**Kick-off: table-top companion robot**

People who work or live alone like our voice assistant, but they want something with presence. We will build a small companion robot with a screen for a face. It talks and listens, drives about the table, turns and nods its head, and waves two arms. Plan for 20,000 a year.

Targets:

- At most 250 mm wide, 180 deep and 340 high in any pose, and 1.6 kg, so that it fits beside a keyboard.
- A face picture at least 85 mm wide.
- The head turns at least 50° each way and looks 12° up and 8° down. The arms swing at least 75° forward from hanging.
- It drives at 0.1 m/s or more on smooth tables, forwards and backwards, and stops before the edge.
- On a 10° slope it neither tips nor slides, in any pose, on or off.
- It runs 2.5 hours on a charge at a mean 7 W. It charges from any standard USB-C lead, whose plug body may be 12.35 × 6.5 mm.
- People will snatch it up by the head; allow twice its weight. They will also force the head or an arm with up to 1 N m. Neither may break it.
- One control stops all motion even when the software has hung.
- It works in rooms up to 35 °C, and is quiet enough at rest to hear speech.
- Factory cost: 110 dollars or less.

We are a young consumer-electronics firm with our own final assembly and test line. Everything else is contracted out, and our suppliers cover machining, sheet metal and presswork, castings, plastics and rubber, printed prototypes and short runs, powder metal, converted foams and films, finishing, and circuit assembly. Catalogue motors, sensors and batteries are welcome.

---

**Staying upright**

A screen face puts weight high, so I start with balance. I estimate the centre of mass at about 125 mm above the table. A 10° slope then needs it at least 125 × tan 10° = 22 mm inside every tipping line.

A two-wheeled balancer would be compact, but the stop control must cut the motors, and then it falls over. Four wheels need steering, or they scrub in every turn. I choose two driven wheels in front and one ball caster behind.

With the axle under the neck, the centre of mass would lie almost over it. I put the axle 35 mm ahead of the neck axis and the caster 41 mm behind it. Battery, controller and speaker go toward the back. The estimate is then 28 mm behind the axle, which tips at atan(28/125) = 12.6°, or about 11.7° with arms forward and head down. The lines from wheels to caster lie 56 × 48/94.4 = 28.5 mm off, about 26 mm with head and arms back.

That serves at a standstill. But with no support in front, 1.4 × 9.81 × 0.028/0.3 = 1.3 N forward at the crown would tip the robot, and so would braking downhill. So a fixed skid stands under the front of the belly, 24 mm ahead of the axle and 1.5 mm clear of the table. It is a hollow leg, moulded in one with the belly pan. The robot rocks atan(1.5/24) = 3.6° onto it, and then tips only at atan((28 + 24)/123.5) − 3.6° = 19.2°, or 18.4° with arms forward and head down.

Sliding is the harder case. Nose up on 10°, the wheels carry only (0.985 × 48 − 0.174 × 125)/76 = 34% of the weight, so they need a friction of 0.174/0.34 = 0.5, and nearer 0.6 with the head tipped back. Bare hard plastic won't give that reliably, so the wheels get soft TPE treads, moulded on.

**Motors with nowhere to go**

The wheels are 60 mm in diameter, and the axle is level with the bottom of the belly. About 66 mm is left between the wheels, and two small gearmotors end to end take 2 × 31 = 62 mm. That leaves 4 mm for mounts and leads, and the motors would hang out under the belly. A belt from above would add parts and need tensioning. So each motor sits inside its wheel, in a fixed housing whose leg rises to the chassis.

At 1.6 kg on the slope each wheel needs 1.6 × 9.81 × sin 10° × 0.030/2 = 0.041 N m. A 380:1 N20 gearmotor gives 0.1 N m at 41 rpm, which is 0.13 m/s. Two 20 × 27 × 4 bearings, 25 mm apart, carry the wheel on the housing, so the gearbox shaft gives torque only. A toothed coupling floats between shaft and wheel cap. It is sintered, because one press stroke forms both teeth and D-bore.

The housing is PA6-GF30, since its leg is a slender cantilever. A stamped steel plate holds the motor and retains the bearings.

The motors can tip the robot. Together they peak at 0.5 N m, against a righting moment of 1.4 × 9.81 × 0.028 = 0.38 N m. The controller therefore ramps at 0.5 m/s² and holds each wheel to 0.05 N m in reverse. Backing into a wall 82 mm up then gives 0.1/0.030 × 0.082 = 0.27 N m. Turned fully, though, the head meets the wall first, about 235 mm up, where the same push gives 0.78 N m. So the head has to face forward before the robot reverses. The controller lacks that rule so far. A dead stop from the free speed of 0.18 m/s could lift the mass 1.6 mm at most, and on the level tipping takes 3.1 mm even without the skid.

Four edge sensors look out and down. They see the table 45 mm ahead of the axle and 43 mm behind the caster. The skid must stay on the table too, so 45 − 24 = 21 mm is left for braking forwards, and 43 mm backwards.

**A neck with a cable through it**

A pan servo on the neck axis would fill the place where the head's harness must pass. I put it 25.6 mm behind, driving a hollow sleeve through 1:1 gears of 32 teeth, module 0.8. The 4 mm harness runs through a 10.4 mm hole, and a fork on the chassis keeps its twist off the plug. The sleeve runs in two more of the wheels' bearings. A retainer under the lower one takes the snatch load, 2 × 1.6 × 9.81 = 31 N.

Tilt needs most torque. If the head weighs 0.33 kg and its centre is 35 mm off the axis, that is 0.11 N m. An arm needs about 0.01 N m. A metal-geared micro servo rated at 0.15 N m and stalling at 0.45 N m covers all four joints, and one type keeps the price down. All four stalled draw 4 × 0.9 = 3.6 A, within the 4 A converter.

A hand at 1 N m would strip those gears. Servos that sense torque would take too much of the 110 dollars. Instead I mould six fingers into each shoulder hub, the pan pinion and the tilt yoke, and squeeze them with bought C-springs onto an acetal hexagon with cut corners. I estimate that the shoulder clutches hold 0.15 N m and slip at 0.3, and that tilt holds 0.25 and slips at 0.45. Solid stops lie 2° or 3° past each range and take the rest of the hand's torque.

**Skin, skeleton and power**

At 20,000 a year injection moulds pay. Thermoformed shells would need trimming and glued-in bosses. The body and head shells are ABS, 2.3 to 2.4 mm thick. The body shells part in the plane of the neck and shoulder axes, so they close round a finished neck and finished arms. The chassis, neck plate and head frame are PC-ABS, which is tougher around screws. Most sliding pieces are acetal. The visor, sensor window, chest lens and ear caps are polycarbonate, for light.

The 4.3-inch display, 105 mm wide, lies behind the visor. The processor's heat goes to an aluminium spreader. Slots in the nape and the chest let warm air out without a fan.

One 18650 cell would last about 1.4 hours. Two in series give 7.4 × 2.6 = 19.2 Wh. They lie low in the belly behind a door that also carries the caster. The USB opening is 13.2 × 7.4 mm.

A rear button clears a latch that cuts the servo supply and the wheel bridge without the firmware.

**Putting it together**

Sensors and window go into the belly pan, then the chassis is screwed on. The wheel drives come up from below, and the controller slides in from behind. The arm servos follow, then arms and neck as finished groups. The head frame hangs in its yoke, then face and nape close over it. The body shells close next, on six screws from behind, and the battery and its door go in last. The battery comes out through the door with two screws.

**Check**

- Size: met. 224 × 157 × 300 mm at rest, and under 170 deep with the head fully turned and tilted, within 250 × 180 × 340. Raised arms reach no further than the belly.
- Mass: met on an estimate of 1.4 kg against 1.6.
- Face: met, about 94 mm wide against 85.
- Movement: met. Head 60° each way, 15° up and 10° down; arms 90° forward (asked: 50°, 12°, 8° and 75°). The chin clears the neck rim by only about 1 mm when down, so moulding tolerances must be added up before release.
- Speed: met, 0.13 m/s at rated torque against 0.1.
- Stopping at edges: not shown. From 0.18 m/s the ramp takes 0.18²/(2 × 0.5) = 32 mm, and forwards only 21 mm is left, so the controller shorts the motors instead. That distance is to be worked out and tested, above all on slanting approaches; if it is too long, the speed must drop.
- Slope: at a standstill, tipping is met on the estimate, at 11.7°. Braking downhill is met on the estimate, but only with the skid: the 0.5 m/s² ramp acts like a slope of atan(tan 10° + 0.5/(9.81 × cos 10°)) = 12.8°, which can rock the robot onto the skid, where it tips at 18.4°. A dead stop from 0.13 m/s, which the controller doesn't exceed downhill, could lift the mass 0.9 mm, and tipping over the skid takes 133 × (1 − cos(18.4° − 10°)) = 1.4 mm. Sliding, and holding when switched off, are to be tested.
- Run time: 19.2/7 = 2.7 hours before the reserve; to be tested. That leaves 1.7 Wh for reserve, losses and ageing; if it falls short, the pack needs 18650 cells of higher capacity.
- USB-C lead: the plug fits, with 0.4 mm or more all round. Charging from any lead is not met yet: for C-to-C leads the port also needs a 5.1 kΩ pull-down on each CC pin, not in the design yet.
- Snatching and forcing: to be tested. Tilt slips only at the servo's stall torque, so the supplier must confirm that its gears bear more.
- Stop: the circuit cuts every drive; whether all joints then stay still is to be tested. The button is small and sunk at the back, and no joint has a brake. Whether such a button will do is a question for the buyer.
- Heat and quiet at rest: to be tested.
- Cost: not costed; quotes are needed before release. One servo type, one bearing size, moulded clutches and thread-forming screws serve it.

Even with the skid, about 1.4 × 9.81 × 0.044/0.3 = 2.0 N forward at the crown tips the robot, and near an edge it can fall on someone's feet. The skid may catch on mats, and it holds nothing once it is past the edge; there 1.3 N is enough. This hazard is unsolved: the buyer must name the push to withstand, and for more the skid must reach further forward, and the edge sensors must look as much further ahead.

Some weak spots stay open, and the firmware limits among them must be proved before release. The robot's reverse stability relies on firmware limits and on a head that faces forward. Braking downhill relies on the firmware's speed limit: a dead stop from the free speed of 0.18 m/s could lift the mass 1.6 mm, and on 10° 1.4 mm is enough to tip it over the skid. The clutches protect the gears only when greased; dry, I expect them to slip above the servos' stall. After a slip a joint must find its zero again on a stop. The 12 mm caster ball suits smooth tables, not mats. The arms are welded shut and are replaced whole.

design.py (build123d, millimetres) builds the pieces and their assembly, and ends with product, the parts list, where each made piece names the folder of its shop programs. Its other words: bodies: what moves as one, the first standing still; joins: how the copies of a body hold; joints: a tree, each at 0 in the pose drawn; couples: gears, screws, belts and cables; rolls: how it runs on the floor; cables: drawn only; order: each copy with the way it comes from, and how far; show: about six seconds of the product at work; set: formed after fitting; slack: loose by nature, but captive; along: threaded on before the wire is fixed; yearly: how many are made in a year; spec: the ratings, loads, sizes and flows of such a product; drives: what moves each axis. Part 1 of 3:

FILE: design.py
"""Table-top companion robot: two hub-driven wheels, a pan and tilt head with a screen face, two flippers."""
import math
from functools import cache

from build123d import *


# ---------------------------------------------------------------- moulding and screws
DRAFT = 0.6  # ribs, bosses and bores
SKIN_DRAFT = 1.5  # shells, at their parting
WALL, HEAD_WALL, FLIPPER_WALL, RIB = 2.4, 2.3, 1.9, 1.3
ROOT_R = 0.9  # inside corners between walls
LIP, SEAM = 2.0, 0.3  # height of the tongue between two shells; width of the belly seam
LARGE, SMALL = 2.5, 2.0  # thread-forming screws
VESTIGE = 0.4  # relief that faces a trimmed gate
SHUT_OFF = 3  # draft of an opening's sides, where the mould's halves meet

# ---------------------------------------------------------------- skin
# z, half width, depth in front, depth behind, fullness
BODY_ROWS = [(27, 7, 7, 6, 2.3), (27.7, 19, 21.5, 17, 2.45), (29.2, 31, 37.5, 28, 2.65), (32, 43, 52, 37.5, 2.85), (37.2, 56, 64, 47.5, 2.9),
             (45, 68.5, 72.5, 58, 2.9), (54, 78, 77, 66, 2.7), (65, 85, 79.5, 71.5, 2.45), (82, 87.5, 81.5, 73.5, 2.4),
             (100, 87, 80.5, 73.5, 2.4), (116, 85.2, 78.8, 72, 2.4), (132, 81.9, 75.8, 69.4, 2.35), (148, 76.6, 71, 65.2, 2.3),
             (161, 70, 65.2, 60.5, 2.2), (171, 61.8, 58.5, 55.3, 2.1), (178, 52.5, 51, 49.3, 2.05), (182, 43.5, 43.2, 42.7, 2), (184, 33, 33, 33, 2)]
BELLY_SEAM_Z, NECK_OPENING = 65, 77
NECK_RIM_Z, NECK_BEVEL = 181.3, 25  # the opening's edge is bevelled under the chin
CHEST_VENT, VENT_Z, VENT_SLOT, VENT_PITCH = (34, 41, 43, 42, 38), 168.5, 1.2, 3  # widths, from below
CHEST_LINES = [[(57, 64), (60.5, 96), (58.8, 125), (48.5, 150)], [(52, 181), (48.5, 178), (42, 173)]]  # x, z
LINE_WIDTH, LINE_DEPTH = 0.6, 0.3
HEAD_Z, HEAD_FULLNESS = 234, (2.3, 2.55)  # the head's widest line; fullness above and below it
# y, half width, height below, height above
FACE_ROWS = [(0, 77.5, 50.8, 66), (10, 77, 50.2, 64.8), (20, 75.9, 49, 62), (28, 74.1, 47.6, 57.6), (34, 71.9, 46.2, 52.6), (39, 69.3, 44.7, 47.2)]
NAPE_ROWS = [(0, 77.5, 50.8, 66), (10, 77, 50, 64.8), (20, 75.6, 48, 62.2), (30, 72.3, 44.6, 57.6), (39, 66, 39.6, 51), (47, 55.5, 32.6, 42),
             (53, 40.5, 23.5, 30.3), (56.5, 23, 13.2, 17.1), (57.9, 5, 2.9, 3.7)]
# the wide flat foot under the head sinks into the body's opening: half width, depth in front and behind
NECK_FOOT, NECK_FOOT_Z, NECK_FOOT_FLARE, NECK_FOOT_RISE = (34.5, 27.5, 24), -52, 45, 11
# along the flipper from its pivot, outer face, inner face (toward the body), half depth
FLIPPER_ROWS = [(-81, -4.6, 6.2, 0.8), (-80.2, -1, 9.2, 4), (-77.8, 3.2, 12.3, 8), (-73.8, 7.1, 14, 11.7), (-68, 10.4, 13.8, 15), (-60, 13.4, 11.3, 17.4),
                (-50, 15.7, 7.7, 18.7), (-39, 16.9, 4.4, 19), (-28, 17.1, 1.8, 18.7), (-18, 16.3, 0.2, 17.9), (-8, 14.4, -0.7, 16.2),
                (0, 11.7, -0.9, 14), (6, 8.7, -0.8, 11.4), (10.5, 5.9, -0.7, 8.2), (13.2, 3.7, -0.8, 4.6), (14.3, 2.2, -1.3, 1)]

# ---------------------------------------------------------------- wheels: z of their pieces runs outward from the groove
WHEEL_X, WHEEL_Y, WHEEL_R = 56, -35, 30  # far enough forward to stand on a slope of 11 degrees in any pose
TREAD_HALF, TREAD_EDGE_R, GROOVE, RIM_R, WHEEL_DOME = 20.3, 27.5, 1, 28, 27
HUB_DISC_R, HUB_DISC_Z, HUB_DOME = 22, -23.8, 4
BEARING_BORE, BEARING_OUT, BEARING_WIDTH = 20, 27, 4  # 6704
INNER_RING, OUTER_RING, SEAT_LAND = 22.2, 25, 2.8  # shoulders that touch one ring only; the straight part of a seat, behind its lead-in
BEARING_SEAT, WHEEL_JOURNAL, END_PLAY = BEARING_OUT - 0.08, BEARING_BORE - 0.1, 0.2  # outer rings are pressed in, a wheel slides on, and no screw preloads a pair
WHEEL_BEARINGS_Z, MOTOR_FACE_Z, MOTOR_PLATE = (-20, 5), 9, 1
WHEEL_SCREW_R, WHEEL_SCREW_Z, WHEEL_SCREW_ANGLES = 18.2, 6, (30, 150, 270)
MOTOR_HOLES, PLATE_HOLES = 4.5, 7.6  # N20 face: two M1.6, 9 apart
MOTOR_LENGTH, COUPLING_Z, COUPLING_STUB, COUPLING_LENGTH = 32, 11, 1.5, 7  # the coupling stops on the step of the shaft's flat
COUPLING_R, COUPLING_TOOTH, COUPLING_TEETH, COUPLING_FLOAT, COUPLING_BORE, STUB_D, STUB_DRAFT = 6.4, 0.8, 24, 0.25, 3.06, 6, 8
MOTOR_PLUG = (9.6, 1.2, 6.2)  # passes a JST GH 6 plug: width, lower and upper edge
LEG_HALF, LEG_BACK, LEG_PAD, LEG_SCREW_Y, LEG_SCREW_Z = 12, -33.5, -10, 5.5, -29.7
WELL_DROP, WELL_GAP, WELL_X, WELL_ROOT = 1, 2.8, 21.6, 1.5

# ---------------------------------------------------------------- the dark pod between the feet, on the battery door
POD_W, POD_L, POD_CORNER, POD_SOLE, POD_EDGE, POD_WALL, POD_DRAFT = 32, 27, 10, 9, 4.5, 2, 2
CASTER_Y, CASTER_TOP, CASTER_D, CASTER_BALL = 41, 20, 16, 12  # the ball caster in it
POST_D, POST_Z, POST_WALL, POST_PILOT = 16, CASTER_TOP + 1.4, 1.8, 2.5  # the door's hollow post
POST_PIN, POST_GATE = 4.4, -4.4  # in y from the post's middle

# ---------------------------------------------------------------- belly
WINDOW_Z, WINDOW_W, WINDOW_H, WINDOW_BACK = 45.2, 36, 18, -53
APERTURE_X, APERTURE_Z, APERTURE_D, APERTURE_FRONT = 8, 47.2, 9.4, -68.5
WINDOW_SCREWS, WINDOW_TONGUE, WINDOW_TONGUE_W = [(0, -46.5), (0, -39.5)], 1.4, 12
WINDOW_SEAT, WINDOW_TIP = WINDOW_Z + WINDOW_H / 2 - WINDOW_TONGUE, WINDOW_SCREWS[1][1] + 3.5
WINDOW_SILL = (12, -61.2)  # half width and edge of the blunt sill under it
PINHOLE, PINHOLE_D = (52, -60, 57), 1.8  # a vent; it runs forward from here
PAN_FLAT, PAN_GATE = 28.2, (8, -24.9)  # a flat for the gate, under the door
SKID_Y, SKID_D, SKID_EDGE, SKID_WALL, SKID_GAP = -54.5, 12, 1.5, 2, 1.5  # it stops a fall forward; its sole is this far above the table
PACK_W, PACK_L, PACK_H, PACK_Y, PACK_Z = 37.4, 68, 18.8, 11, 39  # two 18650 cells side by side
BAY_ROOF = PACK_Z + PACK_H + 1.5
BAY_HATCH = (-11, 11, 3, 35)  # through it a finger reaches the pack's plug under the controller
LEAD_WINDOW, LEAD_WINDOW_Y = (23, 19), -38  # in the chassis' foot, for the leads of the front sensors
DOOR_W, DOOR_FRONT, DOOR_BACK, DOOR_WALL, DOOR_BEVEL = 42, -35.5, 64.5, 2, 1.3
DOOR_SCREWS = [(0, -30, 31.2), (0, 58.5, 50.8)]  # where the door seats on the pan
DOOR_BORES = (9.6, 8.6)  # the rear one locates the door; the front one lets it tip as it is lifted
DOOR_RIBS = (-14, 15, 32)  # they carry the pack
# edge sensors look down and outward through slots in the underside, at the table 45 ahead of the axle and 43 behind the caster
EDGE_CORNERS = [(13.5, -44, 30.4, 145), (48, 40, 39.9, 40)]  # slot in the skin: x, y, z, bearing from +y
EDGE_DIP, EDGE_BACK = 35, 8.5  # the line of sight; the sensor's distance behind the skin
EDGE_SLOT, EDGE_LIP, EDGE_BOARD = (6.4, 4), 2.4, (11, 7, 1)

# ---------------------------------------------------------------- chassis and controller
CHASSIS_Y, CHASSIS_T, FOOT_Z, FOOT_T = -12, 2, 64, 2.6
FOOT_HALF, FOOT_FRONT, FOOT_BACK = 47, -61, 2.5
FOOT_SCREWS = [(side * x, y) for side in (-1, 1) for x, y in ((41, -56.5), (33, -4))]
SHELL_SCREWS = [(side * x, z) for side in (-1, 1) for x, z in ((76, 80), (73.5, 112), (56, 161.5))]
SHELL_SPACER = 6
CHASSIS_GUSSETS, GUSSET_ROOT = [(side * x, top, reach) for side in (-1, 1) for x, top, reach in ((13.5, 141, 32), (60, 138, 8))], 0.6
CHASSIS_EDGE = [(74, FOOT_Z), (82, 73), (82, 98), (79.3, 116), (73.5, 141), (63.5, 160), (57, 167), (46, 167), (43, 164.5), (20, 164.5), (20, 142)]
PCB = 1.6
CONTROLLER_Z = 69
CONTROLLER_EDGE = [(57, 1), (57, 52), (26, 68)]
CONTROLLER_SCREWS = [(side * x, y) for side in (-1, 1) for x, y in ((52, 12.5), (33, 55))]  # behind the servo cheeks, for a straight driver
CONTROLLER_SOCKETS = {"battery": (0, 7), "right motor": (-39, 6), "left motor": (39, 6), "range": (-16, 6), "orb": (16, 6), "neck": (1, 31), "speaker": (28, 45),
                      "left front edge": (26, 6), "right front edge": (-26, 6), "left rear edge": (43, 53.7), "right rear edge": (-43, 53.7),
                      "right shoulder": (-30, 29), "pan": (-22, 29), "left shoulder": (-14, 29)}
SOCKET_HEIGHT, SERVO_SOCKET_HEIGHT = 4.3, 6  # JST SH and GH; PH
BATTERY_PLUG = (0, CONTROLLER_SOCKETS["battery"][1] + 9.2, CONTROLLER_Z - 3.5)  # mouth of the side-entry JST XH, under the board
PORT_Y, PORT_Z, PORT_W, PORT_H, PORT_CORNER = 73.7, 72.3, 13.2, 7.4, 0.8  # clears the largest overmould of a USB Type-C plug, 12.35 x 6.5
TETHER, TETHER_D, TETHER_BARB = 17, 3.6, 5.2  # the plug's strap is anchored this far above the port
BUTTON_X, BUTTON_Z, BUTTON_D, BUTTON_ARM, BUTTON_Y, BUTTON_EYE = 18, 74.8, 7, 18, 64.5, 0.7
BUTTON_CAP = 7  # ends 0.5 and more under the skin, in a dish for the fingertip

# ---------------------------------------------------------------- micro servo 23 x 12 x 29; z = 0 on top of its ears
SERVO_ENDS, SERVO_W, SERVO_HOLES, SERVO_EAR = (-17.5, 5.5), 12, (-20, 8), 2
SERVO_BOTTOM, SERVO_TOP, SPLINE_Z, SPLINE_TOP = -17.5, 4, 7.5, 11.5
SPLINE_D, SPLINE_TEETH, HORN_WEB, CHEEK = 4.9, 20, 1.5, 4

# ---------------------------------------------------------------- shoulders: z runs out along the axis from the skin, x up the flipper
SHOULDER_X, SHOULDER_Z, SHOULDER_RISE = 76.6, 148, 22
ARM_BACK, ARM_FORWARD, OVERTRAVEL = 30, 90, 3
SHOULDER_SERVO_Z, JOURNAL, BUSH_D, BUSH_Z = -32.4, 12, 16, -9
# the clutch: six fingers and a C-spring close on a hexagon; its cut corners lift them 0.4, so it holds 0.15 N m and clicks over at 0.3.
# After a click the controller finds the joint's zero again by running it against a stop.
# All four hexagons go in with a plastic-safe silicone and PTFE grease on their flats and corners; the clutch's torques hold only with it.
CLUTCH_AF, CLUTCH_CORNERS, CLUTCH_D, CLUTCH_FINGER, CLUTCH_CAM = 9, 9.8, 12.2, 11.6, (9, 11.5)
CLUTCH_TIPS, CLUTCH_SPRING, SPRING_SEAT = CLUTCH_CAM[0] + 0.2, (0.65, 4), 0.3  # the fingers' tips, from the servo's ears; the spring, from the tips
CLUTCH_Z, CLUTCH_FLAT = SHOULDER_SERVO_Z + CLUTCH_TIPS, 5.4
BUSH_SCREWS, BUSH_FOOT = [(u, -15.5) for u in (-11.5, 11.5)], 2.5
BLADE_HALF, BLADE_T, BLADE_TIPS, BLADE_PIN = 5.2, 4, (10.3, 6.3), (-1.2, 4.6)  # the blade follows the flipper's outer wall
FLIPPER_PINS, PIN_D = [(-32, 7), (-62, 1)], 2.4
WELD_GROOVE, WELD_TONGUE, WELD_RIDGE = (0.7, 0.5), 0.5, 0.4  # the tongue's width, and the pointed energy director on it, whose melt fills the groove
LUG_HALF, LUG_R, STOP_R, STOP_ARC = 30, 10.3, (7.6, 10.8), 30  # lugs and stops are sectors, in degrees; they bear 2 N m

# ---------------------------------------------------------------- neck: z = 0 on top of the neck plate
NECK_Z, NECK_PLATE, NECK_BEARINGS_Z, NECK_BORE = 166.5, 2, (-15.5, -4), 10.4
PAN, GEAR_MODULE, GEAR_TEETH, GEAR_Z, GEAR_FACE = 60, 0.8, 32, 1.5, 5
PINION_Y = GEAR_MODULE * GEAR_TEETH
PINION_WEB, PINION_JOURNAL, PINION_ROOT = 1.8, 12.8, -NECK_PLATE - 0.3  # the pinion runs in the neck plate, and ends in the fingers of the same clutch
PAN_SERVO_Z, PAN_LEDGE = PINION_ROOT - CLUTCH_FINGER - CLUTCH_TIPS, 7
PAN_HANGERS = [(SERVO_HOLES[0] - 3, SERVO_HOLES[0] - 1.3), (SERVO_HOLES[1] + 1.3, SERVO_HOLES[1] + 3)]
SLEEVE_TOP, SLEEVE_FOOT, SLEEVE_SCREW_X, RETAINER = 8, NECK_BEARINGS_Z[0] - END_PLAY, 7.4, 2
SLEEVE_GATE_Y, HARNESS_D, HARNESS_CLIP_Z = 8.85, 4, 135
NECK_SCREWS, NECK_TAB = [(side * 34, z) for side in (-1, 1) for z in (-6.5, -13)], 2.4
COLLAR_POSTS = [(-28, 12), (28, 12), (0, -28)]
COLLAR_DISH = [(12.3, 9.5), (24, 10.1), (32, 11.4), (37.9, 13.9)]  # radius, height
TILT_Z, TILT_UP, TILT_DOWN, TILT_OVERTRAVEL = 210, 15, 10, 2
YOKE_TUBE, YOKE_TOP, YOKE_HALF, YOKE_ARM = 23, 27.5, 12, (19, 24)
TILT_SERVO_X = YOKE_ARM[1] - HORN_WEB - SPLINE_TOP
IDLE_CHEEK_X, TRUNNION = -14, 8
# the tilt clutch has its fingers on the yoke, two springs and a lift of 0.3: it holds 0.25 N m and clicks over at 0.45
TILT_TIPS, TILT_CORNERS, TILT_JOURNAL = YOKE_ARM[1] + CLUTCH_FINGER, 9.6, 8.4

# ---------------------------------------------------------------- head: z = 0 at its widest line
VISOR, VISOR_Y, VISOR_BULGE, VISOR_WALL = (68.3, 43.7, 46.2), -39, 13, 2  # half width, height below and above
BEZEL_Y, GASKET, GASKET_W = -36, 1, 3
DISPLAY, DISPLAY_Y, DISPLAY_Z, SCREEN = (105, 67, 4.5), -31, 1, (97, 56)  # 4.3 inch module; it draws the eyes
CAMERA_AT, CAMERA_RISE, RING_D, RING_SHANK, RING_BORE, RING_LIP, RING_LENGTH = (0, -42.5, 38.3), 22, 11, 9.4, 7, 1.2, 3
RING_CHAMFERS = (0.3, 0.8)  # outside, inside
EAR_Z, EAR_D, EAR_RIM, EAR_TOP, EAR_FLANGE, EAR_BOARD_X, EAR_SCREW = 2.5, 47.4, 76, 81.2, (67.8, 69.4), 70, 13
EAR_CLIP_Z = 12  # the shells' ribs that take the flange, above and below its middle
EAR_KEY = (EAR_D + 5, 2 * EAR_CLIP_Z - 1.8, 1)  # length, width and corner of the key between them
FRAME_Y, FRAME_T = -23, 2
FRAME_EDGE = [(26, -38), (53, -32), (63, -14), (63, 14), (53, 37), (44, 41), (20, 52), (8, 52), (8, 37)]
FRAME_SCREWS = [(side * 59, z) for side in (-1, 1) for z in (-9, 9)]
NAPE_SCREWS, NAPE_SEAT = [(side * x, z) for side in (-1, 1) for x, z in ((51, 22), (46, -22))], -13
HEAD_BOARD, HEAD_BOARD_Y, HEAD_BOARD_Z = (88, 42), -19, 24
HEAD_BOARD_SCREWS = [(x, z) for x in (-40, 40) for z in (-17, 17)]
MODULE, MODULE_Y, MODULE_RISE = (65, 30), HEAD_BOARD_Y + PCB + 11, 4  # on a 40-pin header, 11 high
MODULE_SCREWS = [(x, MODULE_RISE + z) for x in (-29, 29) for z in (-11.5, 11.5)]
HEADER = (0, MODULE_RISE + 11.5)
HEAD_SOCKETS = {"neck": (0, -16), "tilt": (19, -15), "touch": (29, -16), "microphones": (-27, -16), "left ear": (-38, -7), "right ear": (38, -7)}
PROCESSOR, THERMAL_PAD = 1.4, 1.5
# the spreader leaves every socket open, and its posts stand clear of the flat cables
SPREADER_T, SPREADER_Y, SPREADER_CORNER = 1, MODULE_Y + PCB + PROCESSOR + 0.8 * THERMAL_PAD, 2
SPREADER_EDGE = [(-25, -10), (-19, -10), (-19, -19), (-10, -19), (-10, -10), (25, -10), (25, 33), (-25, 33)]
SPREADER_SCREWS = [(-14.5, -14.8), (14.5, 24)]
FLEX_X, FLEX_SLOT = 45.5, (3, 15)  # the display's flat cable is 11.5 wide, the camera's 6
MICROPHONES, MICROPHONE_Y = [(-40, 43), (40, 43), (0, 51)], 26
NECK_SLOT = (25.4, -19.5, 22.5)  # width, front and back end

# ---------------------------------------------------------------- orb and speaker: z of their pieces runs into the body
ORB_Z, ORB_D, ORB_Y, ORB_RIM, ORB_LEAN, ORB_CROWN = 125, 50.8, -63.5, 10.5, 11, 60
ORB_FLANGE, ORB_SCREW_R, ORB_SCREW_ANGLES, ORB_BOARD_Z, ORB_BOARD_SCREW = 1.5, 32, (90, 205, 335), 8, 26
SPEAKER_Z, SPEAKER_D, SPEAKER_Y, SPEAKER_SCREW, SPEAKER_FRAME = 144, 36, 52, 23, 4  # on the back, where its weight steadies the robot
GRILLE, GRILLE_SLOT, GRILLE_PITCH = (25, 29, 30, 29, 25), 1.8, 4

X, Y, Z = Vector(1, 0, 0), Vector(0, 1, 0), Vector(0, 0, 1)
SIDES = (1, -1)  # the robot's left, its right
ADD, CUT, KEEP = Mode.ADD, Mode.SUBTRACT, Mode.INTERSECT


# ================================================================ features
def tan(angle):
    return math.tan(math.radians(angle))


def polar(radius, angle):
    return radius * math.cos(math.radians(angle)), radius * math.sin(math.radians(angle))


def across(y):
    """The sketch plane at y: its x is X, its y is Z, and it looks forward."""
    return Plane.XZ.offset(-y)


def sketch(points, plane=Plane.XY):
    """A face through corners (x, y); (x, y, x, y) is an arc through the first pair to the second."""
    edges, here = [], points[0]
    for point in [*points[1:], points[0]]:
        edges.append(Edge.make_three_point_arc(here, point[:2], point[2:]) if len(point) == 4 else Edge.make_line(here, point))
        here = point[-2:]
    return plane * Face(Wire(edges))


def half_section(*points):
    """Radius and z of a round piece, to be revolved about Z."""
    return sketch(points, Plane.XZ)


def rounded(section, corner):
    """A half section with a root radius in one corner."""
    return section.fillet_2d(ROOT_R, [section.vertices().sort_by_distance((corner[0], 0, corner[1]))[0]])


def sector(inner, outer, start, end, z):
    middle = (start + end) / 2
    return sketch([polar(inner, start), polar(outer, start), (*polar(outer, middle), *polar(outer, end)), polar(inner, end)], Plane.XY.offset(z))


def both_sides(points):
    return [*points, *((-x, y) for x, y in reversed(points))]


def block(x0, x1, y0, y1, z0, z1):
    return Solid.make_box(abs(x1 - x0), abs(y1 - y0), abs(z1 - z0), Plane((min(x0, x1), min(y0, y1), min(z0, z1))))


def rod(at, way, d, length, draft=0.0):
    """A round post or bore, d across where it starts, that widens by its draft."""
    plane = Plane(at, z_dir=way)
    return Solid.make_cone(d / 2, d / 2 + length * tan(draft), length, plane) if draft else Solid.make_cylinder(d / 2, length, plane)


def rib(plane, x0, x1, y0, y1, length, draft=DRAFT):
    """A rib or pocket that starts as this rectangle and widens by its draft along the plane's normal."""
    grow, wide, high = length * tan(draft), abs(x1 - x0), abs(y1 - y0)
    corner = Plane(plane.from_local_coords((min(x0, x1), max(y0, y1), 0)), x_dir=plane.x_dir, z_dir=-plane.y_dir)
    return Solid.make_wedge(wide, length, high, -grow, -grow, wide + grow, high + grow, corner)


def pilot(mouth, way, depth, screw=LARGE):
    """The moulded hole for a thread-forming screw."""
    return rod(mouth, way, 0.8 * screw + 0.05, depth, -DRAFT)


def boss(tip, way, length, screw=LARGE):
    """A screw boss from its tip toward its root, cored as deep as its pin can be."""
    return rod(tip, way, 2.2 * screw, length, DRAFT).cut(pilot(tip, way, min(length, 7 * screw), screw))


def dome(radius, rim, crown):
    """Radius and z along a spherical cap: its middle, half-way out, its rim."""
    sag = crown - rim
    ball = (radius ** 2 + sag ** 2) / 2 / sag
    return (0, crown), (radius / 2, crown - ball + math.copysign(math.sqrt(ball ** 2 - radius ** 2 / 4), sag)), (radius, rim)


def outward_arc(middle, between, rim):
    return [middle, (*between, *rim)]


def inward_arc(middle, between, rim):
    return [rim, (*between, *middle)]


def parting_flats(z0, z1):
    """Flats on a bearing journal that keep the mould's parting line under its diameter."""
    return [block(-3, 3, side * (BEARING_BORE / 2 - 0.15), side * (BEARING_BORE / 2 + 1), z0, z1) for side in SIDES]


def well(seat, way, length, screw=LARGE):
    """The tube that takes a screw down to its seat."""
    return rod(seat, way, 2 * screw + 3.2, length, DRAFT)


def well_bore(seat, way, length, screw=LARGE, floor=1.6):
    return [rod(Vector(seat) + way * floor, way, 2 * screw + 0.3, length, DRAFT), rod(Vector(seat) - way, way, screw + 0.3, floor + 2)]


def stadium(plane, wide, high, length, draft=0.0):
    """A slot with round ends, along the plane's normal."""
    def rim(grow, z):
        x, r = (wide - high) / 2, high / 2 + grow
        return sketch([(-x, r), (-x - r, 0, -x, -r), (x, -r), (x + r, 0, x, r), (0, r)], plane.offset(z)).clean().outer_wire()
    return Solid.make_loft([rim(0, 0), rim(length * tan(draft), length)], ruled=True) if draft else Solid.extrude(Face(rim(0, 0)), plane.z_dir * length)


def rounded_prism(plane, wide, high, corner, length):
    outline = Face.make_rect(wide, high)
    return Solid.extrude(plane * outline.fillet_2d(corner, outline.vertices()), plane.z_dir * length)


def port_prism(plane, grow, length):
    """The USB port's outline, grown all round, along the plane's normal."""
    return rounded_prism(plane, PORT_W + 2 * grow, PORT_H + 2 * grow, max(PORT_CORNER + grow, 0.5), length)


def serration(plane, tip, deep, teeth):
    return sketch([polar(tip - deep * (k % 2), 180 * k / teeth) for k in range(2 * teeth)], plane)


def spline_teeth(plane, play=0.0):
    """The serration of a servo's output."""
    return serration(plane, SPLINE_D / 2 + play, 0.3, SPLINE_TEETH)


def gear_teeth(plane, phase=0.0, backlash=0.2):
    """Involute teeth, 20 degrees."""
    pitch = GEAR_MODULE * GEAR_TEETH / 2
    base, tip, root = pitch * math.cos(math.radians(20)), pitch + GEAR_MODULE, pitch - 1.25 * GEAR_MODULE
    involute = lambda r: math.degrees(math.tan(a := math.acos(min(base / r, 1))) - a)
    half = lambda r: 90 / GEAR_TEETH - math.degrees(backlash / 4 / pitch) + involute(pitch) - involute(r)
    points = []
    for k in range(GEAR_TEETH):
        on = lambda r, hand: polar(r, (k + phase) * 360 / GEAR_TEETH + hand * half(r))
        points += [on(root, -1), (*on(pitch, -1), *on(tip, -1)), on(tip, 1), (*on(pitch, 1), *on(root, 1))]
    return sketch(points, plane)


def d_shaft(plane, d):
    """The 3 mm shaft of an N20, 2.5 over its flat."""
    flat = d / 2 - 0.5
    half = math.sqrt(d * d / 4 - flat * flat)
    return sketch([(half, flat), (0, -d / 2, -half, flat)], plane)


# ================================================================ skin
def arch(half, rise, fullness, foot=0.0, draft=0.0):
    """Half an oval from (half, foot) over (0, rise) to (-half, foot), whose sides lean in by the draft."""
    high, lean = rise - foot, tan(draft)
    points = []
    for k in range(13):
        c, s = polar(1, 15 * k)
        r = (abs(c) ** fullness + abs(s) ** fullness) ** (-1 / fullness)
        points.append(Vector((half - lean * abs(high) * r * s) * r * c, foot + high * r * s))
    step = high * math.pi / 12
    return Edge.make_spline(points, [Vector(-lean * abs(step), step), Vector(-lean * abs(step), -step)], parameters=list(range(13)), scale=False)


def inset(rows, wall):
    """Rows (station, three sizes, ...) moved inward, square to the skin."""
    moved = []
    for k, row in enumerate(rows):
        before, after = rows[max(k - 1, 0)], rows[min(k + 1, len(rows) - 1)]
        slopes = [math.atan2(after[i] - before[i], after[0] - before[0]) for i in (1, 2, 3)]
        moved.append((row[0] + wall * sum(map(math.sin, slopes)) / 3, *(row[i + 1] - wall * math.cos(a) for i, a in enumerate(slopes)), *row[4:]))
    return moved


@cache
def body_skin(wall=0.0, half=0):
    """The body, less a wall. half: -1 its front, 1 its back, each reaching a little past the parting."""
    sections = []
    for z, wide, front, back, fullness in inset(BODY_ROWS, wall):
        if half:
            foot = -half * (LIP + 0.5 + wall / 4)
            edges = [arch(wide, back if half > 0 else -front, fullness, foot, SKIN_DRAFT), Edge.make_line((-wide, foot), (wide, foot))]
        else:
            edges = [arch(wide, rise, fullness, 0, SKIN_DRAFT) for rise in (-front, back)]
        sections.append(Pos(0, 0, z) * Wire(edges))
    return Solid.make_loft(sections)


def oval(y, wide, below, above, less=0.0):
    return across(y) * Wire([arch(wide - less, above - less, HEAD_FULLNESS[0]), arch(wide - less, less - below, HEAD_FULLNESS[1])])


def sole(half, wall=0.0):
    """The underside of the neck's foot; it rises from the parting."""
    return Plane((0, 0, NECK_FOOT_Z + wall), x_dir=X, z_dir=(0, -half * tan(SHUT_OFF), 1))


def flare(z, wall):
    """How far the foot's flank, less a wall, stands outside its sole at this height."""
    return (z - NECK_FOOT_Z) * tan(NECK_FOOT_FLARE) - wall / math.cos(math.radians(NECK_FOOT_FLARE))


def neck_foot(half, wall):
    sections, parting = [], -half * wall / 4
    for z in (NECK_FOOT_Z - 1, NECK_FOOT_Z + NECK_FOOT_RISE + wall):
        wide, deep = NECK_FOOT[0] + flare(z, wall), NECK_FOOT[1 if half < 0 else 2] + flare(z, wall)
        sections.append(Pos(0, 0, z) * Wire([arch(wide, half * deep, 2, parting, SKIN_DRAFT), Edge.make_line((-wide, parting), (wide, parting))]))
    foot = Solid.make_loft(sections, ruled=True).split(sole(half, wall))
    return foot.fillet(ROOT_R, foot.faces().sort_by(Axis.Z)[0].edges().sort_by(SortBy.LENGTH)[-1:]) if wall else foot


@cache
def head_skin(half, wall=0.0):
    """The front (-1) or back (1) of the head with its foot, less a wall."""
    rows = inset(FACE_ROWS if half < 0 else NAPE_ROWS, wall)
    rows[0] = (-wall / 4, *rows[0][1:])
    return Solid.make_loft([oval(half * y, *sizes) for y, *sizes in rows]).fuse(neck_foot(half, wall)).solid()


def head_rim(y, less):
    """The outline of head and foot at their parting, less a wall."""
    foot = sketch(both_sides([(NECK_FOOT[0] + flare(z, less), z) for z in (NECK_FOOT_Z + less, NECK_FOOT_Z + NECK_FOOT_RISE)]), across(y))
    return (Face(oval(y, *FACE_ROWS[0][1:], less)) + foot).face()


def visor_prism(y0, y1, less, draft=0.0):
    return Solid.make_loft([oval(y0, *VISOR, less), oval(y1, *VISOR, less - abs(y1 - y0) * tan(draft))], ruled=True)


def visor_dome(back):
    return Solid.make_loft([oval(VISOR_Y + back - VISOR_BULGE * (1 - f * f), *(size * f for size in VISOR)) for f in (1.2, 1.05, 0.9, 0.75, 0.6, 0.45, 0.3, 0.15, 0.03)])


@cache
def flipper_skin(half, wall=0.0):
    """One side of a flipper, less a wall, reaching a little past the parting."""
    sections, foot = [], -half * (0.2 + wall / 4)
    for along, outer, inner, deep in inset(FLIPPER_ROWS, wall):
        if (wide := (outer + inner) / 2) > 0.4 and deep > 0.4:
            plane = Plane((along, 0, (outer - inner) / 2), x_dir=Z, z_dir=-X)
            sections.append(plane * Wire([arch(wide, half * deep, 2.1, foot, SKIN_DRAFT), Edge.make_line((-wide, foot), (wide, foot))]))
    return Solid.make_loft(sections)


def under(skin, half, features):
    """Bosses and ribs, ended inside the wall of a half shell."""
    return Compound(features).cut(block(-200, 200, 0.1 * half, 200 * half, -200, 400).cut(skin))


def rim_of(skin, plane):
    """The skin's section in a plane."""
    return max(skin.intersect(Face.make_rect(600, 600, plane)).faces(), key=lambda face: face.area)


# ================================================================ places
def mirrored(side):
    return Rot(0, 0, 0 if side > 0 else 180)


def wheel_place(side):
    return Pos(0, WHEEL_Y, WHEEL_R) * mirrored(side) * Location(Plane((WHEEL_X, 0, 0), x_dir=Y, z_dir=X))


def shoulder_place(side):
    c, s = polar(1, SHOULDER_RISE)
    return mirrored(side) * Location(Plane((SHOULDER_X, 0, SHOULDER_Z), x_dir=(-s, 0, c), z_dir=(c, 0, s)))


def edge_place(side, x, y, z, bearing):
    """At an edge sensor's slot: y runs level, out of the body."""
    return Pos(side * x, y, z) * Rot(0, 0, -side * bearing)


def facing(at, way):
    """A screw's place: under its head, which looks this way."""
    return Location(Plane(at, z_dir=way))


def point(place, *local):
    return tuple((place * Pos(*local)).position)


def foot_top(y):
    return FOOT_Z + FOOT_T - abs(y - CHASSIS_Y) * tan(DRAFT)


def tongue_top(y):
    return WINDOW_SEAT + WINDOW_TONGUE - 0.2 + (WINDOW_TIP - y) * tan(DRAFT)


NECK, HEAD, UNDER = Pos(0, 0, NECK_Z), Pos(0, 0, HEAD_Z), Rot(180, 0, 0)
ORB = Location(Plane((0, ORB_Y, ORB_Z), x_dir=X, z_dir=Y))
SPEAKER = Location(Plane((0, SPEAKER_Y, SPEAKER_Z), x_dir=X, z_dir=-Y))
CAMERA = Location(Plane(CAMERA_AT, x_dir=X, z_dir=(0, *polar(1, 180 - CAMERA_RISE))))
PAN_SERVO = NECK * Pos(0, PINION_Y, PAN_SERVO_Z)
TILT_SERVO = Location(Plane((TILT_SERVO_X, 0, TILT_Z), x_dir=-Z, z_dir=X))
TILT_CLUTCH = Location(Plane((TILT_TIPS, 0, TILT_Z), x_dir=-Z, z_dir=-X))  # from the fingers' tips toward their root
EDGES = {f"{hand} {end}": edge_place(side, *corner) for end, corner in zip(("front", "rear"), EDGE_CORNERS) for hand, side in zip(("left", "right"), SIDES)}
ON_CRADLE = Rot(-90 - EDGE_DIP, 0, 0) * Pos(0, 0, -EDGE_BACK)  # z is the sensor's line of sight
POD = Pos(0, CASTER_Y, 0)


def ear_place(side):
    return HEAD * mirrored(side) * Location(Plane((0, 0, EAR_Z), x_dir=Y, z_dir=X))


def on_frame(y, z=HEAD_BOARD_Z):
    """A board on the head frame: its parts look backward, its y is up."""
    return HEAD * Location(Plane((0, y, z), x_dir=-X, z_dir=Y))


# ================================================================ body shells
def body_notches():
    """The openings for neck and shoulders, half in each shell."""
    r = NECK_OPENING / 2
    neck = half_section((0, NECK_Z), (r, NECK_Z), (r, NECK_RIM_Z), (r + 10, NECK_RIM_Z + 10 * tan(NECK_BEVEL)), (0, NECK_RIM_Z + 10))
    return [Solid.revolve(neck, 360, Axis.Z).rotate(Axis.Z, 45), *(shoulder_place(side) * rod((0, 0, -8), Z, BUSH_D + 1, 12) for side in SIDES)]


def above_belly(half, past=0.0):
    """The room of one body shell; its lower edge rises by the draft."""
    low = BELLY_SEAM_Z + SEAM / 2
    return Solid.extrude(sketch([(-half * past, low - past * tan(DRAFT)), (half * 100, low + 100 * tan(DRAFT)), (half * 100, 200), (-half * past, 200)], Plane.YZ.offset(-100)), X * 200)


def shell_ties(tip, half):
    """Ribs that tie the screw bosses to the wall."""
    ties = []
    for x, z in SHELL_SCREWS:
        out = Vector(x, 0, max(z - 110, 0)).normalized()
        ties.append(rib(Plane((x, tip, z), x_dir=out, z_dir=Y * half), 2, 16, -0.5, 0.5, 45))
    return ties


def chest_lines():
    bands = []
    for line in CHEST_LINES:
        for side in SIDES:
            path = Edge.make_spline([Vector(side * x, z) for x, z in line])
            a, b = (Edge.make_spline([path @ t + (path % t).rotate(Axis.Z, turn) * LINE_WIDTH / 2 for t in (0, 0.25, 0.5, 0.75, 1)]) for turn in (-90, 90))
            band = Face(Wire([a, Edge.make_line(a @ 1, b @ 1), b, Edge.make_line(b @ 0, a @ 0)]))
            bands.append(Solid.extrude(across(-4) * band, Y * -90))
    return Compound(bands).cut(body_skin(LINE_DEPTH, -1))


def orb_opening():
    bevel = Pos(0, 0, -ORB_RIM) * Rot(-ORB_LEAN, 0, 45) * rod((0, 0, 2), -Z, ORB_D - 3.6, 8, 45)
    return [ORB * rod((0, 0, 1), -Z, ORB_D + 0.4, 30, DRAFT), ORB * bevel, ORB * rod((0, 0, -0.9), Z, ORB_D, 1, 45)]


def chest_vent():
    """Warm air leaves here."""
    return [stadium(Plane((0, -45, VENT_Z + (k - 2) * VENT_PITCH), x_dir=X, z_dir=-Y), wide - 0.4, VENT_SLOT - 0.3, 25, DRAFT) for k, wide in enumerate(CHEST_VENT)]


def make_front_body_shell():
    tip = CHASSIS_Y - CHASSIS_T - SHELL_SPACER
    with BuildPart() as shell:
        add(body_skin(0, -1))
        add(body_skin(WALL, -1), mode=CUT)
        add(under(body_skin(WALL / 2, -1), -1, [*(boss((x, tip, z), -Y, 45) for x, z in SHELL_SCREWS),
                                                 *(ORB * boss((*polar(ORB_SCREW_R, a), ORB_FLANGE), -Z, 25, SMALL) for a in ORB_SCREW_ANGLES),
                                                 ORB * rod((0, 0, 0), -Z, ORB_D + 3.2, 25, DRAFT)]))
        add(under(body_skin(WALL / 3, -1), -1, shell_ties(tip - 1, -1)))
        add(above_belly(-1, LIP), mode=KEEP)
        # the inner half of the wall stays as a tongue into the rear shell
        extrude(sketch(both_sides([(99, 0), (99, 200)]), across(0)).cut(rim_of(body_skin(WALL - 1.1, -1), across(0))), LIP + 1, dir=Y, mode=CUT)
        add([*body_notches(), *chest_vent()], mode=CUT)
        for cutter in orb_opening():
            add(cutter, mode=CUT)
        add(chest_lines(), mode=CUT)
    return shell.part


def shell_wells():
    return [bore for x, z in SHELL_SCREWS for bore in well_bore((x, CHASSIS_Y, z), Y, 80)]


def rear_shell_openings():
    slots = [stadium(across(SPEAKER_Y + 30).shift_origin((0, SPEAKER_Y + 30, SPEAKER_Z + (k - 2) * GRILLE_PITCH)), wide, GRILLE_SLOT, 28) for k, wide in enumerate(GRILLE)]
    return [*slots, port_prism(across(80).shift_origin((0, 80, PORT_Z)), 0, 12), rod((0, 68, PORT_Z + TETHER), Y, TETHER_D + 0.1, 12),
            rod((BUTTON_X, 66, BUTTON_Z), Y, BUTTON_D + 0.6, 12).fuse(rod((BUTTON_X, BUTTON_Y + BUTTON_CAP - 0.4, BUTTON_Z), Y, BUTTON_D + 0.2, 2, 50))]


def make_rear_body_shell():
    with BuildPart() as shell:
        add(body_skin(0, 1))
        add(body_skin(WALL, 1), mode=CUT)
        add(above_belly(1), mode=KEEP)
        extrude(rim_of(body_skin(WALL - 1.25, 1), across(-0.2)), LIP + 0.5, dir=Y, mode=CUT)  # rebate for the tongue
        speaker_ring = rod((0, 0, 0), -Z, SPEAKER_D, 25, DRAFT).cut(rod((0, 0, 0), -Z, SPEAKER_D - 3, 25, -DRAFT))
        add(under(body_skin(WALL / 2, 1), 1, [*(well((x, CHASSIS_Y, z), Y, 80) for x, z in SHELL_SCREWS), SPEAKER * speaker_ring,
                                               *(SPEAKER * boss((side * SPEAKER_SCREW, 0, SPEAKER_FRAME), -Z, 25, SMALL) for side in SIDES),
                                               boss((BUTTON_X, BUTTON_Y + 1.2, BUTTON_Z + BUTTON_ARM), Y, 12, SMALL)]))
        add(under(body_skin(WALL / 3, 1), 1, shell_ties(LIP + 2, 1)))
        add([*body_notches(), *shell_wells(), *rear_shell_openings()], mode=CUT)
    return shell.part


def wheel_well(side, wall=0.0):
    """The room of one wheel, or that room and its wall."""
    gap, inner = WELL_GAP + wall, WELL_X - WHEEL_X - wall
    top = TREAD_HALF + 1.5 + 0.75 * wall
    crown = Edge.make_spline([Vector(r + gap, 0, z) for r, z in ((WHEEL_R - 1.2, inner - 2), (WHEEL_R, -6), (TREAD_EDGE_R, top))])
    rest = Wire.make_polygon([crown @ 1, (14, 0, WHEEL_DOME + gap), (0, 0, WHEEL_DOME + gap + 2), (0, 0, inner - 2), crown @ 0], close=False)
    end = sketch([(-40, inner - 40 * tan(DRAFT)), (40, inner + 40 * tan(DRAFT)), (40, 50), (-40, 50)], Plane.YZ.offset(-50))
    room = Solid.revolve(Face(Wire([crown, *rest.edges()])), 360, Axis.Z).rotate(Axis.Z, -90).intersect(Solid.extrude(end, X * 100)).solid()
    return wheel_place(side) * Pos(0, -WELL_DROP, 0) * room.fillet(ROOT_R + wall, room.faces().sort_by(Axis.Z)[0].edges())


def battery_bay(wall=0.0):
    top = Plane((0, PACK_Y, BAY_ROOF + wall), x_dir=X, z_dir=-Z)
    bay = rib(top, -PACK_W / 2 - 0.3 - 1.4 * wall, PACK_W / 2 + 0.3 + 1.4 * wall, -PACK_L / 2 - 0.3 - wall, PACK_L / 2 + 0.3 + wall, 45)
    return bay.fillet(ROOT_R + wall, bay.edges() - bay.edges().group_by(Axis.Z)[0])


def on_bowl(room):
    """The edges where something stands on the inside of the bowl."""
    skin = [face for face in room.faces() if face.bounding_box().max.Z > NECK_Z]
    return ShapeList(edge for face in skin for edge in face.edges() if edge.bounding_box().max.Z < FOOT_Z)


def edge_slot(place):
    """Open from above, with a floor along the sensor's line of sight."""
    wide, high = EDGE_SLOT
    shaft = rib(Plane.XY.offset(-high), -wide / 2, wide / 2, -EDGE_BACK, EDGE_LIP, high + EDGE_BACK, SHUT_OFF)
    return place * shaft.cut(ON_CRADLE * block(-9, 9, high / 2, 20, -20, 30))


def edge_cradle(place):
    """Two ribs beside the slot; the sensor's board lies in their notch."""
    inner, top = EDGE_SLOT[0] / 2 + 0.9, Plane((0, 0, 7), x_dir=X, z_dir=-Z)
    ribs = Compound([rib(top, side * inner, side * (inner + RIB), 0.5, 10.4, 16) for side in SIDES])
    return place * ribs.cut(ON_CRADLE * block(-9, 9, -20, EDGE_BOARD[1] / 2, -20, 0))


def pinhole():
    return rod(PINHOLE, -Y, PINHOLE_D, 40)


def window_opening(play=0.2):
    return stadium(across(WINDOW_BACK + 3).shift_origin((0, WINDOW_BACK + 3, WINDOW_Z)), WINDOW_W + 2 * play, WINDOW_H + 2 * play, 50)


def leg_opening(side):
    return rib(Plane((0, WHEEL_Y, FOOT_Z + 1), x_dir=X, z_dir=-Z), side * (WHEEL_X + LEG_BACK - 0.2), side * (WHEEL_X + LEG_PAD + 0.4), -LEG_HALF - 0.3, LEG_HALF + 0.3, 10)


def skid_leg():
    """From its sole up into the belly's wall, under the window."""
    r, low, top = SKID_D / 2, SKID_GAP + SKID_EDGE, WINDOW_Z - WINDOW_H / 2 - 0.4
    x, z = polar(SKID_EDGE, -45)
    section = half_section((0, SKID_GAP), (r - SKID_EDGE, SKID_GAP), (r - SKID_EDGE + x, low + z, r, low), (r + (top - low) * tan(DRAFT), top), (0, top))
    return (Pos(0, SKID_Y, 0) * Solid.revolve(section, 360, Axis.Z)).cut(body_skin(WALL / 2))


def make_belly_pan():
    rim = BELLY_SEAM_Z - SEAM / 2
    with BuildPart() as room:
        add(body_skin(WALL))
        add([wheel_well(side, 2) for side in SIDES], mode=CUT)
        fillet(on_bowl(room), WELL_ROOT)
        add(battery_bay(2), mode=CUT)
        fillet(on_bowl(room).filter_by_position(Axis.Y, PACK_Y, PACK_L), ROOT_R)
    with BuildPart() as inside:  # bosses and cradles
        add([*(boss((x, y, FOOT_Z), -Z, 36) for x, y in FOOT_SCREWS), *(boss((x, y, CONTROLLER_Z), -Z, 36) for x, y in CONTROLLER_SCREWS),
             *(boss((x, y, WINDOW_SEAT), -Z, 26, SMALL) for x, y in WINDOW_SCREWS), *(edge_cradle(place) for place in EDGES.values())])
        add([feature for (x, y, z), d in zip(DOOR_SCREWS, DOOR_BORES) for feature in (rod((x, y, z + 2), -Z, d + 3, 14, DRAFT), rod((x, y, z + 8), -Z, 2.2 * LARGE, 7, DRAFT))])
        add(body_skin(WALL / 2), mode=KEEP)
    with BuildPart() as pan:
        add(body_skin())
        add(room.part, mode=CUT)
        split(bisect_by=Plane.XY.offset(rim), keep=Keep.BOTTOM)
        # tongue behind the body shells
        _, wide, front, back, fullness = next(row for row in BODY_ROWS if row[0] == BELLY_SEAM_Z)
        ring = lambda less, z: Pos(0, 0, z) * Wire([arch(wide - less, rise, fullness, 0, SKIN_DRAFT) for rise in (less - front, back - less)])
        with BuildPart() as upstand:
            loft([Face(ring(WALL + 0.3, rim - 14)), Face(ring(WALL + 0.55, rim + 3))], ruled=True)
            extrude(Face(ring(WALL / 2, rim)), 14, dir=-Z)
            loft([Face(ring(WALL + 1.95, rim - 15)), Face(ring(WALL + 1.7, rim + 4))], ruled=True, mode=CUT)
            add(body_skin(WALL / 3), mode=KEEP)
        add(upstand.part)
        add(block(wide - WALL, wide + 1, -3, 6, rim - VESTIGE, rim), mode=CUT)  # under the gates of the body shells
        add(inside.part)
        add([*(wheel_well(side) for side in SIDES), battery_bay(), window_opening()], mode=CUT)
        add([*(leg_opening(side) for side in SIDES), block(*BAY_HATCH, BAY_ROOF - 1, BAY_ROOF + 3), pinhole(), *(edge_slot(place) for place in EDGES.values())], mode=CUT)
        add(block(-WINDOW_SILL[0], WINDOW_SILL[0], WINDOW_SILL[1], WINDOW_SILL[1] - 10, PAN_FLAT, WINDOW_Z), mode=CUT)
        for (x, y, z), d in zip(DOOR_SCREWS, DOOR_BORES):
            add([rod((x, y, z), -Z, d, 14, DRAFT), pilot((x, y, z - 1), Z, 10)], mode=CUT)
        split(bisect_by=Plane.XY.offset(PAN_FLAT), keep=Keep.TOP)
        add(skid_leg())
        add(rod((0, SKID_Y, SKID_GAP + SKID_WALL), Z, SKID_D - 2 * SKID_WALL, 34, DRAFT), mode=CUT)  # cored from above
    return pan.part


def pod_skin(wall=0.0):
    """The pod, less a wall."""
    with BuildPart() as skin:
        with BuildSketch(Plane.XY.offset(POD_SOLE + wall)):
            RectangleRounded(POD_W - 2 * wall, POD_L - 2 * wall, POD_CORNER - wall)
        extrude(amount=40, taper=-POD_DRAFT)
        fillet(skin.edges().group_by(Axis.Z)[0], POD_EDGE - wall)
    return skin.part


def caster_pocket(wall=0.0):
    return rod((0, 0, CASTER_TOP + wall), -Z, CASTER_D + 0.2 + 2 * wall, CASTER_TOP, DRAFT)


def make_caster_pod():
    """Clamped between the door's post and the caster, and clocked by its pin; its rim follows the door."""
    top = POST_Z + POST_PILOT
    with BuildPart() as room:
        add(pod_skin(POD_WALL))
        add([rod((0, 0, top), -Z, POST_D + 3.2, top, DRAFT), rib(Plane((0, 0, top - 1), x_dir=X, z_dir=-Z), -POD_W, POD_W, -0.5, 0.5, top)], mode=CUT)
    with BuildPart() as pod:
        add(pod_skin())
        add(room.part, mode=CUT)
        add(POD.inverse() * body_skin(-DOOR_WALL - 0.3), mode=CUT)
        add([caster_pocket(), rod((0, 0, POST_Z), Z, POST_D + 0.3, POST_PILOT + 1, SHUT_OFF), rod((0, 0, CASTER_TOP), Z, LARGE + 0.3, 2),
             rod((0, POST_GATE, CASTER_TOP), Z, 3, 2)], mode=CUT)  # under the door's gate
        add(rod((0, POST_PIN, POST_Z), Z, PIN_D, POST_WALL, -SHUT_OFF))
    return pod.part


def post_bore(wall=0.0):
    """The hollow of the door's post, or that and a wall."""
    return POD * rod((0, 0, POST_Z + POST_WALL - wall), Z, POST_D - 2 * (POST_WALL - wall), 25, DRAFT)


def door_wells():
    return [bore for x, y, z in DOOR_SCREWS for bore in well_bore((x, y, z), -Z, 14, floor=2)]

def door_relief(wall=0.0):
    """Under the pan's gate."""
    return rod((*PAN_GATE, PAN_FLAT - 2 * VESTIGE - wall), Z, 3.2 + 2 * wall, 2, SHUT_OFF)


def make_battery_door():
    with BuildPart() as door:
        with BuildSketch(Plane.XY.offset(15)):
            with Locations((0, (DOOR_FRONT + DOOR_BACK) / 2)):
                RectangleRounded(DOOR_W, DOOR_BACK - DOOR_FRONT, 7)
        extrude(amount=45)
        add(body_skin(-0.1 - DOOR_WALL), mode=KEEP)
        add(body_skin(-0.1), mode=CUT)
        chamfer(door.faces().sort_by(SortBy.AREA)[-2:].sort_by(Axis.Z)[0].edges(), DOOR_BEVEL)
        # ribs that enter the bay and carry the pack
        cradle = Plane((0, 0, PACK_Z), x_dir=X, z_dir=-Z)
        ribs = [rib(cradle, -PACK_W / 2 - 0.1, PACK_W / 2 + 0.1, -y - 0.5, -y + 0.5, 20) for y in DOOR_RIBS]
        add(Compound([*ribs, *(well(seat, -Z, 14) for seat in DOOR_SCREWS)]).intersect(body_skin(-DOOR_WALL / 2)))
        add(post_bore(POST_WALL).cut(body_skin(-DOOR_WALL / 2)))
        add([*door_wells(), door_relief(), post_bore(), *(POD * rod((0, y, POST_Z), Z, d, POST_WALL) for y, d in ((0, LARGE + 0.3), (POST_PIN, PIN_D + 0.2)))], mode=CUT)
    return door.part


def make_belly_window():
    back = across(WINDOW_BACK).shift_origin((0, WINDOW_BACK, WINDOW_Z))
    with BuildPart() as room:
        add(stadium(back.offset(-1), WINDOW_W - 3, WINDOW_H - 3, 30, -DRAFT))
        add(body_skin(1.7, -1), mode=KEEP)
        add([boss((0, WINDOW_BACK, APERTURE_Z - 3), -Y, 30, SMALL)], mode=CUT)
    with BuildPart() as window:
        add(stadium(back, WINDOW_W, WINDOW_H, 30, -DRAFT))
        add(body_skin(-0.3, -1), mode=KEEP)
        add(room.part, mode=CUT)
        add(rib(across(WINDOW_TIP), -WINDOW_TONGUE_W / 2, WINDOW_TONGUE_W / 2, WINDOW_SEAT + 0.1, tongue_top(WINDOW_TIP), WINDOW_TIP - WINDOW_BACK + 0.5))
        add([*(rod((side * APERTURE_X, WINDOW_BACK + 1, APERTURE_Z), -Y, APERTURE_D, 30) for side in SIDES),
             *(rod((x, y, WINDOW_SEAT - 1), Z, SMALL + 0.3, 4) for x, y in WINDOW_SCREWS)], mode=CUT)
    return window.part


def make_button():
    """A hollow cap on a spring arm; z runs out through the rear shell, y up the arm."""
    with BuildPart() as button:
        with BuildSketch():
            with Locations((0, BUTTON_ARM / 2)):
                Rectangle(3.5, BUTTON_ARM)
            with Locations((0, 0), (0, BUTTON_ARM)):
                Circle(BUTTON_D / 2)
        extrude(amount=1.2)
        add(rod((0, BUTTON_ARM, 0), -Z, 5, BUTTON_EYE, -3))
        add(rod((0, BUTTON_ARM, -1), Z, SMALL + 0.3, 3), mode=CUT)
        revolve(half_section((0, 1.2), (BUTTON_D / 2, 1.2), (BUTTON_D / 2 - 0.1, BUTTON_CAP - 0.8), (2.9, BUTTON_CAP - 0.25, 2.2, BUTTON_CAP), (0, BUTTON_CAP)), Axis.Z)
        revolve(half_section((0.9, 0), (BUTTON_D / 2 - 1.2, 0), (BUTTON_D / 2 - 1.3, BUTTON_CAP - 1.8), (1, BUTTON_CAP - 1.8)), Axis.Z, mode=CUT)
    return button.part


def make_port_plug():
    """z runs into the rear shell from its skin; a strap runs up to a barbed anchor, which is pulled through the shell."""
    stem, inner = TETHER_D / 2, WALL + 0.3
    with BuildPart() as plug:
        with BuildSketch():
            RectangleRounded(PORT_W + 4, PORT_H + 3, 3)
            with Locations((0, TETHER / 2)):
                SlotCenterToCenter(TETHER, 6.4, rotation=90)
        extrude(amount=-1.4)
        add(port_prism(Plane.XY, 0.15, 3.4))
        add(port_prism(Plane.XY.offset(0.2), -1.5, 4), mode=CUT)
        add(Pos(0, TETHER) * Solid.revolve(half_section((0, 0), (stem, 0), (stem, inner), (TETHER_BARB / 2, inner), (TETHER_BARB / 2, inner + 0.8), (1, inner + 3), (0, inner + 3)), 360, Axis.Z))
    return plug.part


# ================================================================ chassis
def servo_cheek(plane, root, back, pilots=True):
    """Two posts that take a servo's ears. The plane is the servo's; the posts rise from y = root, on the side given by its sign."""
    way = math.copysign(1, root)
    top = Plane(plane.from_local_coords((0, -way * back, 0)), x_dir=plane.x_dir, z_dir=plane.y_dir * way)
    posts = rib(top, SERVO_HOLES[0] - 3, SERVO_HOLES[1] + 3, way * (SERVO_EAR - 0.2), way * (SERVO_EAR + CHEEK), abs(root) + back)
    notch = Plane(plane.from_local_coords((0, way * (SERVO_W / 2 + 0.2), 0)), x_dir=plane.x_dir, z_dir=plane.y_dir * -way)
    return posts.cut(rib(notch, SERVO_ENDS[0] - 0.1, SERVO_ENDS[1] + 0.1, -9, 9, 20), plane * block(-40, 40, -SERVO_W / 2 - 0.5, SERVO_W / 2 + 0.5, -SERVO_EAR, 5),
                     *(plane * rod((x, 0, 0), -Z, 0.8 * SMALL, 9) for x in SERVO_HOLES if pilots))


def shoulder_servo_place(side):
    return shoulder_place(side) * Pos(0, 0, SHOULDER_SERVO_Z)


def bush_screws():
    return [point(shoulder_place(side), u, -side * CHASSIS_Y, s) for side in SIDES for u, s in BUSH_SCREWS]


def foot_holes():
    holes = [rod((x, y, FOOT_Z - 1), Z, LARGE + 0.3, 3.7) for x, y in (*FOOT_SCREWS, *leg_screws())]
    slots = [stadium(Plane((side * (WHEEL_X + LEG_BACK), WHEEL_Y, FOOT_Z - 1)), 12, 5.6, 3.7) for side in SIDES]
    return [*holes, *slots, rounded_prism(Plane((0, LEAD_WINDOW_Y, FOOT_Z - 1)), *LEAD_WINDOW, 3, 3.7)]


def leg_screws():
    return [(side * (WHEEL_X + LEG_SCREW_Z), WHEEL_Y + y) for side in SIDES for y in (-LEG_SCREW_Y, LEG_SCREW_Y)]


def chassis_foot():
    """Drafted both ways from the plate, on whose lower edge it is rooted."""
    front = CHASSIS_Y - CHASSIS_T
    with BuildPart() as foot:
        add(block(-FOOT_HALF - 2, FOOT_HALF + 2, front, CHASSIS_Y, FOOT_Z, FOOT_Z + 2 * FOOT_T))
        for end in (FOOT_FRONT, FOOT_BACK):
            narrow = FOOT_HALF - abs(end - CHASSIS_Y) * tan(DRAFT)
            loft([sketch(both_sides([(half, FOOT_Z), (half, foot_top(y))]), across(y)) for half, y in ((FOOT_HALF, CHASSIS_Y), (narrow, end))], ruled=True)
        fillet([foot.edges().sort_by_distance((0, y, foot_top(y)))[0] for y in (front, CHASSIS_Y)], ROOT_R)
    return foot.part


def make_chassis(drilled=True):
    front = CHASSIS_Y - CHASSIS_T
    bosses = [*((x, z) for x, _, z in bush_screws()), *((x, NECK_Z + z) for x, z in NECK_SCREWS)]
    with BuildPart() as chassis:
        with BuildSketch(across(CHASSIS_Y)):
            add(sketch(both_sides(CHASSIS_EDGE)))
            with Locations((0, 104)):  # cable window
                RectangleRounded(20, 52, 6, mode=CUT)
            with Locations((-43, 96), (43, 96)):
                RectangleRounded(26, 28, 6, mode=CUT)
        extrude(amount=CHASSIS_T)
        # gussets, and their roots
        for x, top, reach in CHASSIS_GUSSETS:
            gusset = rib(Plane((x, front - reach, 0), x_dir=X, z_dir=Y), -0.5, 0.5, -FOOT_Z - 1, -top, reach + 1)
            add(gusset.cut(Solid.extrude(sketch([(front - reach - 1, FOOT_Z + 2), (front - 7, FOOT_Z + 36), (front - 4, top + 2), (-60, top + 2)], Plane.YZ.offset(-99)), X * 198)))
            fillet([chassis.edges().sort_by_distance((x + side, front, (FOOT_Z + top) / 2))[0] for side in SIDES], GUSSET_ROOT)
        add(chassis_foot())
        # rests for the neck plate, and cheeks for the servos
        for side in SIDES:
            rest = rib(Plane((side * 22.5, 10, 0), x_dir=X, z_dir=-Y), -0.6, 0.6, NECK_Z - NECK_PLATE - 0.25, 148, 10 - CHASSIS_Y + 1)
            add(rest.cut(Solid.extrude(sketch([(CHASSIS_Y + 2, 146), (11, 160), (11, 146)], Plane.YZ.offset(-99)), X * 198)))
            add(servo_cheek(Plane(shoulder_servo_place(side)), side * (1 - CHASSIS_Y), SERVO_W / 2, drilled))
        # fork that grips the neck harness, so that its twist stays off the plug
        add(rib(Plane((0, 5, HARNESS_CLIP_Z), x_dir=X, z_dir=-Y), -4.5, 4.5, -1, 1, 6 - CHASSIS_Y).cut(
            stadium(Plane((0, 4, HARNESS_CLIP_Z - 2), x_dir=Y, z_dir=Z), 8 + HARNESS_D, HARNESS_D - 0.2, 4)))
        add([*(rod((x, front - SHELL_SPACER, z), Y, 6, SHELL_SPACER + 1, DRAFT) for x, z in SHELL_SCREWS),
             *(rod((x, front - 4.5, z), Y, 2.2 * LARGE, 5.5, DRAFT) for x, z in bosses)])
        add([*(rod((x, CHASSIS_Y, z), -Y, LARGE + 0.45, 9, -DRAFT) for x, z in SHELL_SCREWS), *(pilot((x, CHASSIS_Y, z), -Y, 7) for x, z in bosses), *foot_holes()], mode=CUT)
    return chassis.part


# ================================================================ wheel drive
def hub_dome(less=0.0):
    """Radius and z along the dark disc, from its middle to its rim."""
    return outward_arc(*dome(HUB_DISC_R, HUB_DISC_Z + less, HUB_DISC_Z - HUB_DOME + less))


def leg_pilots():
    return [pilot((x, FOOT_Z - WHEEL_R + 1, LEG_SCREW_Z), -Y, 8.5) for x in (-LEG_SCREW_Y, LEG_SCREW_Y)]
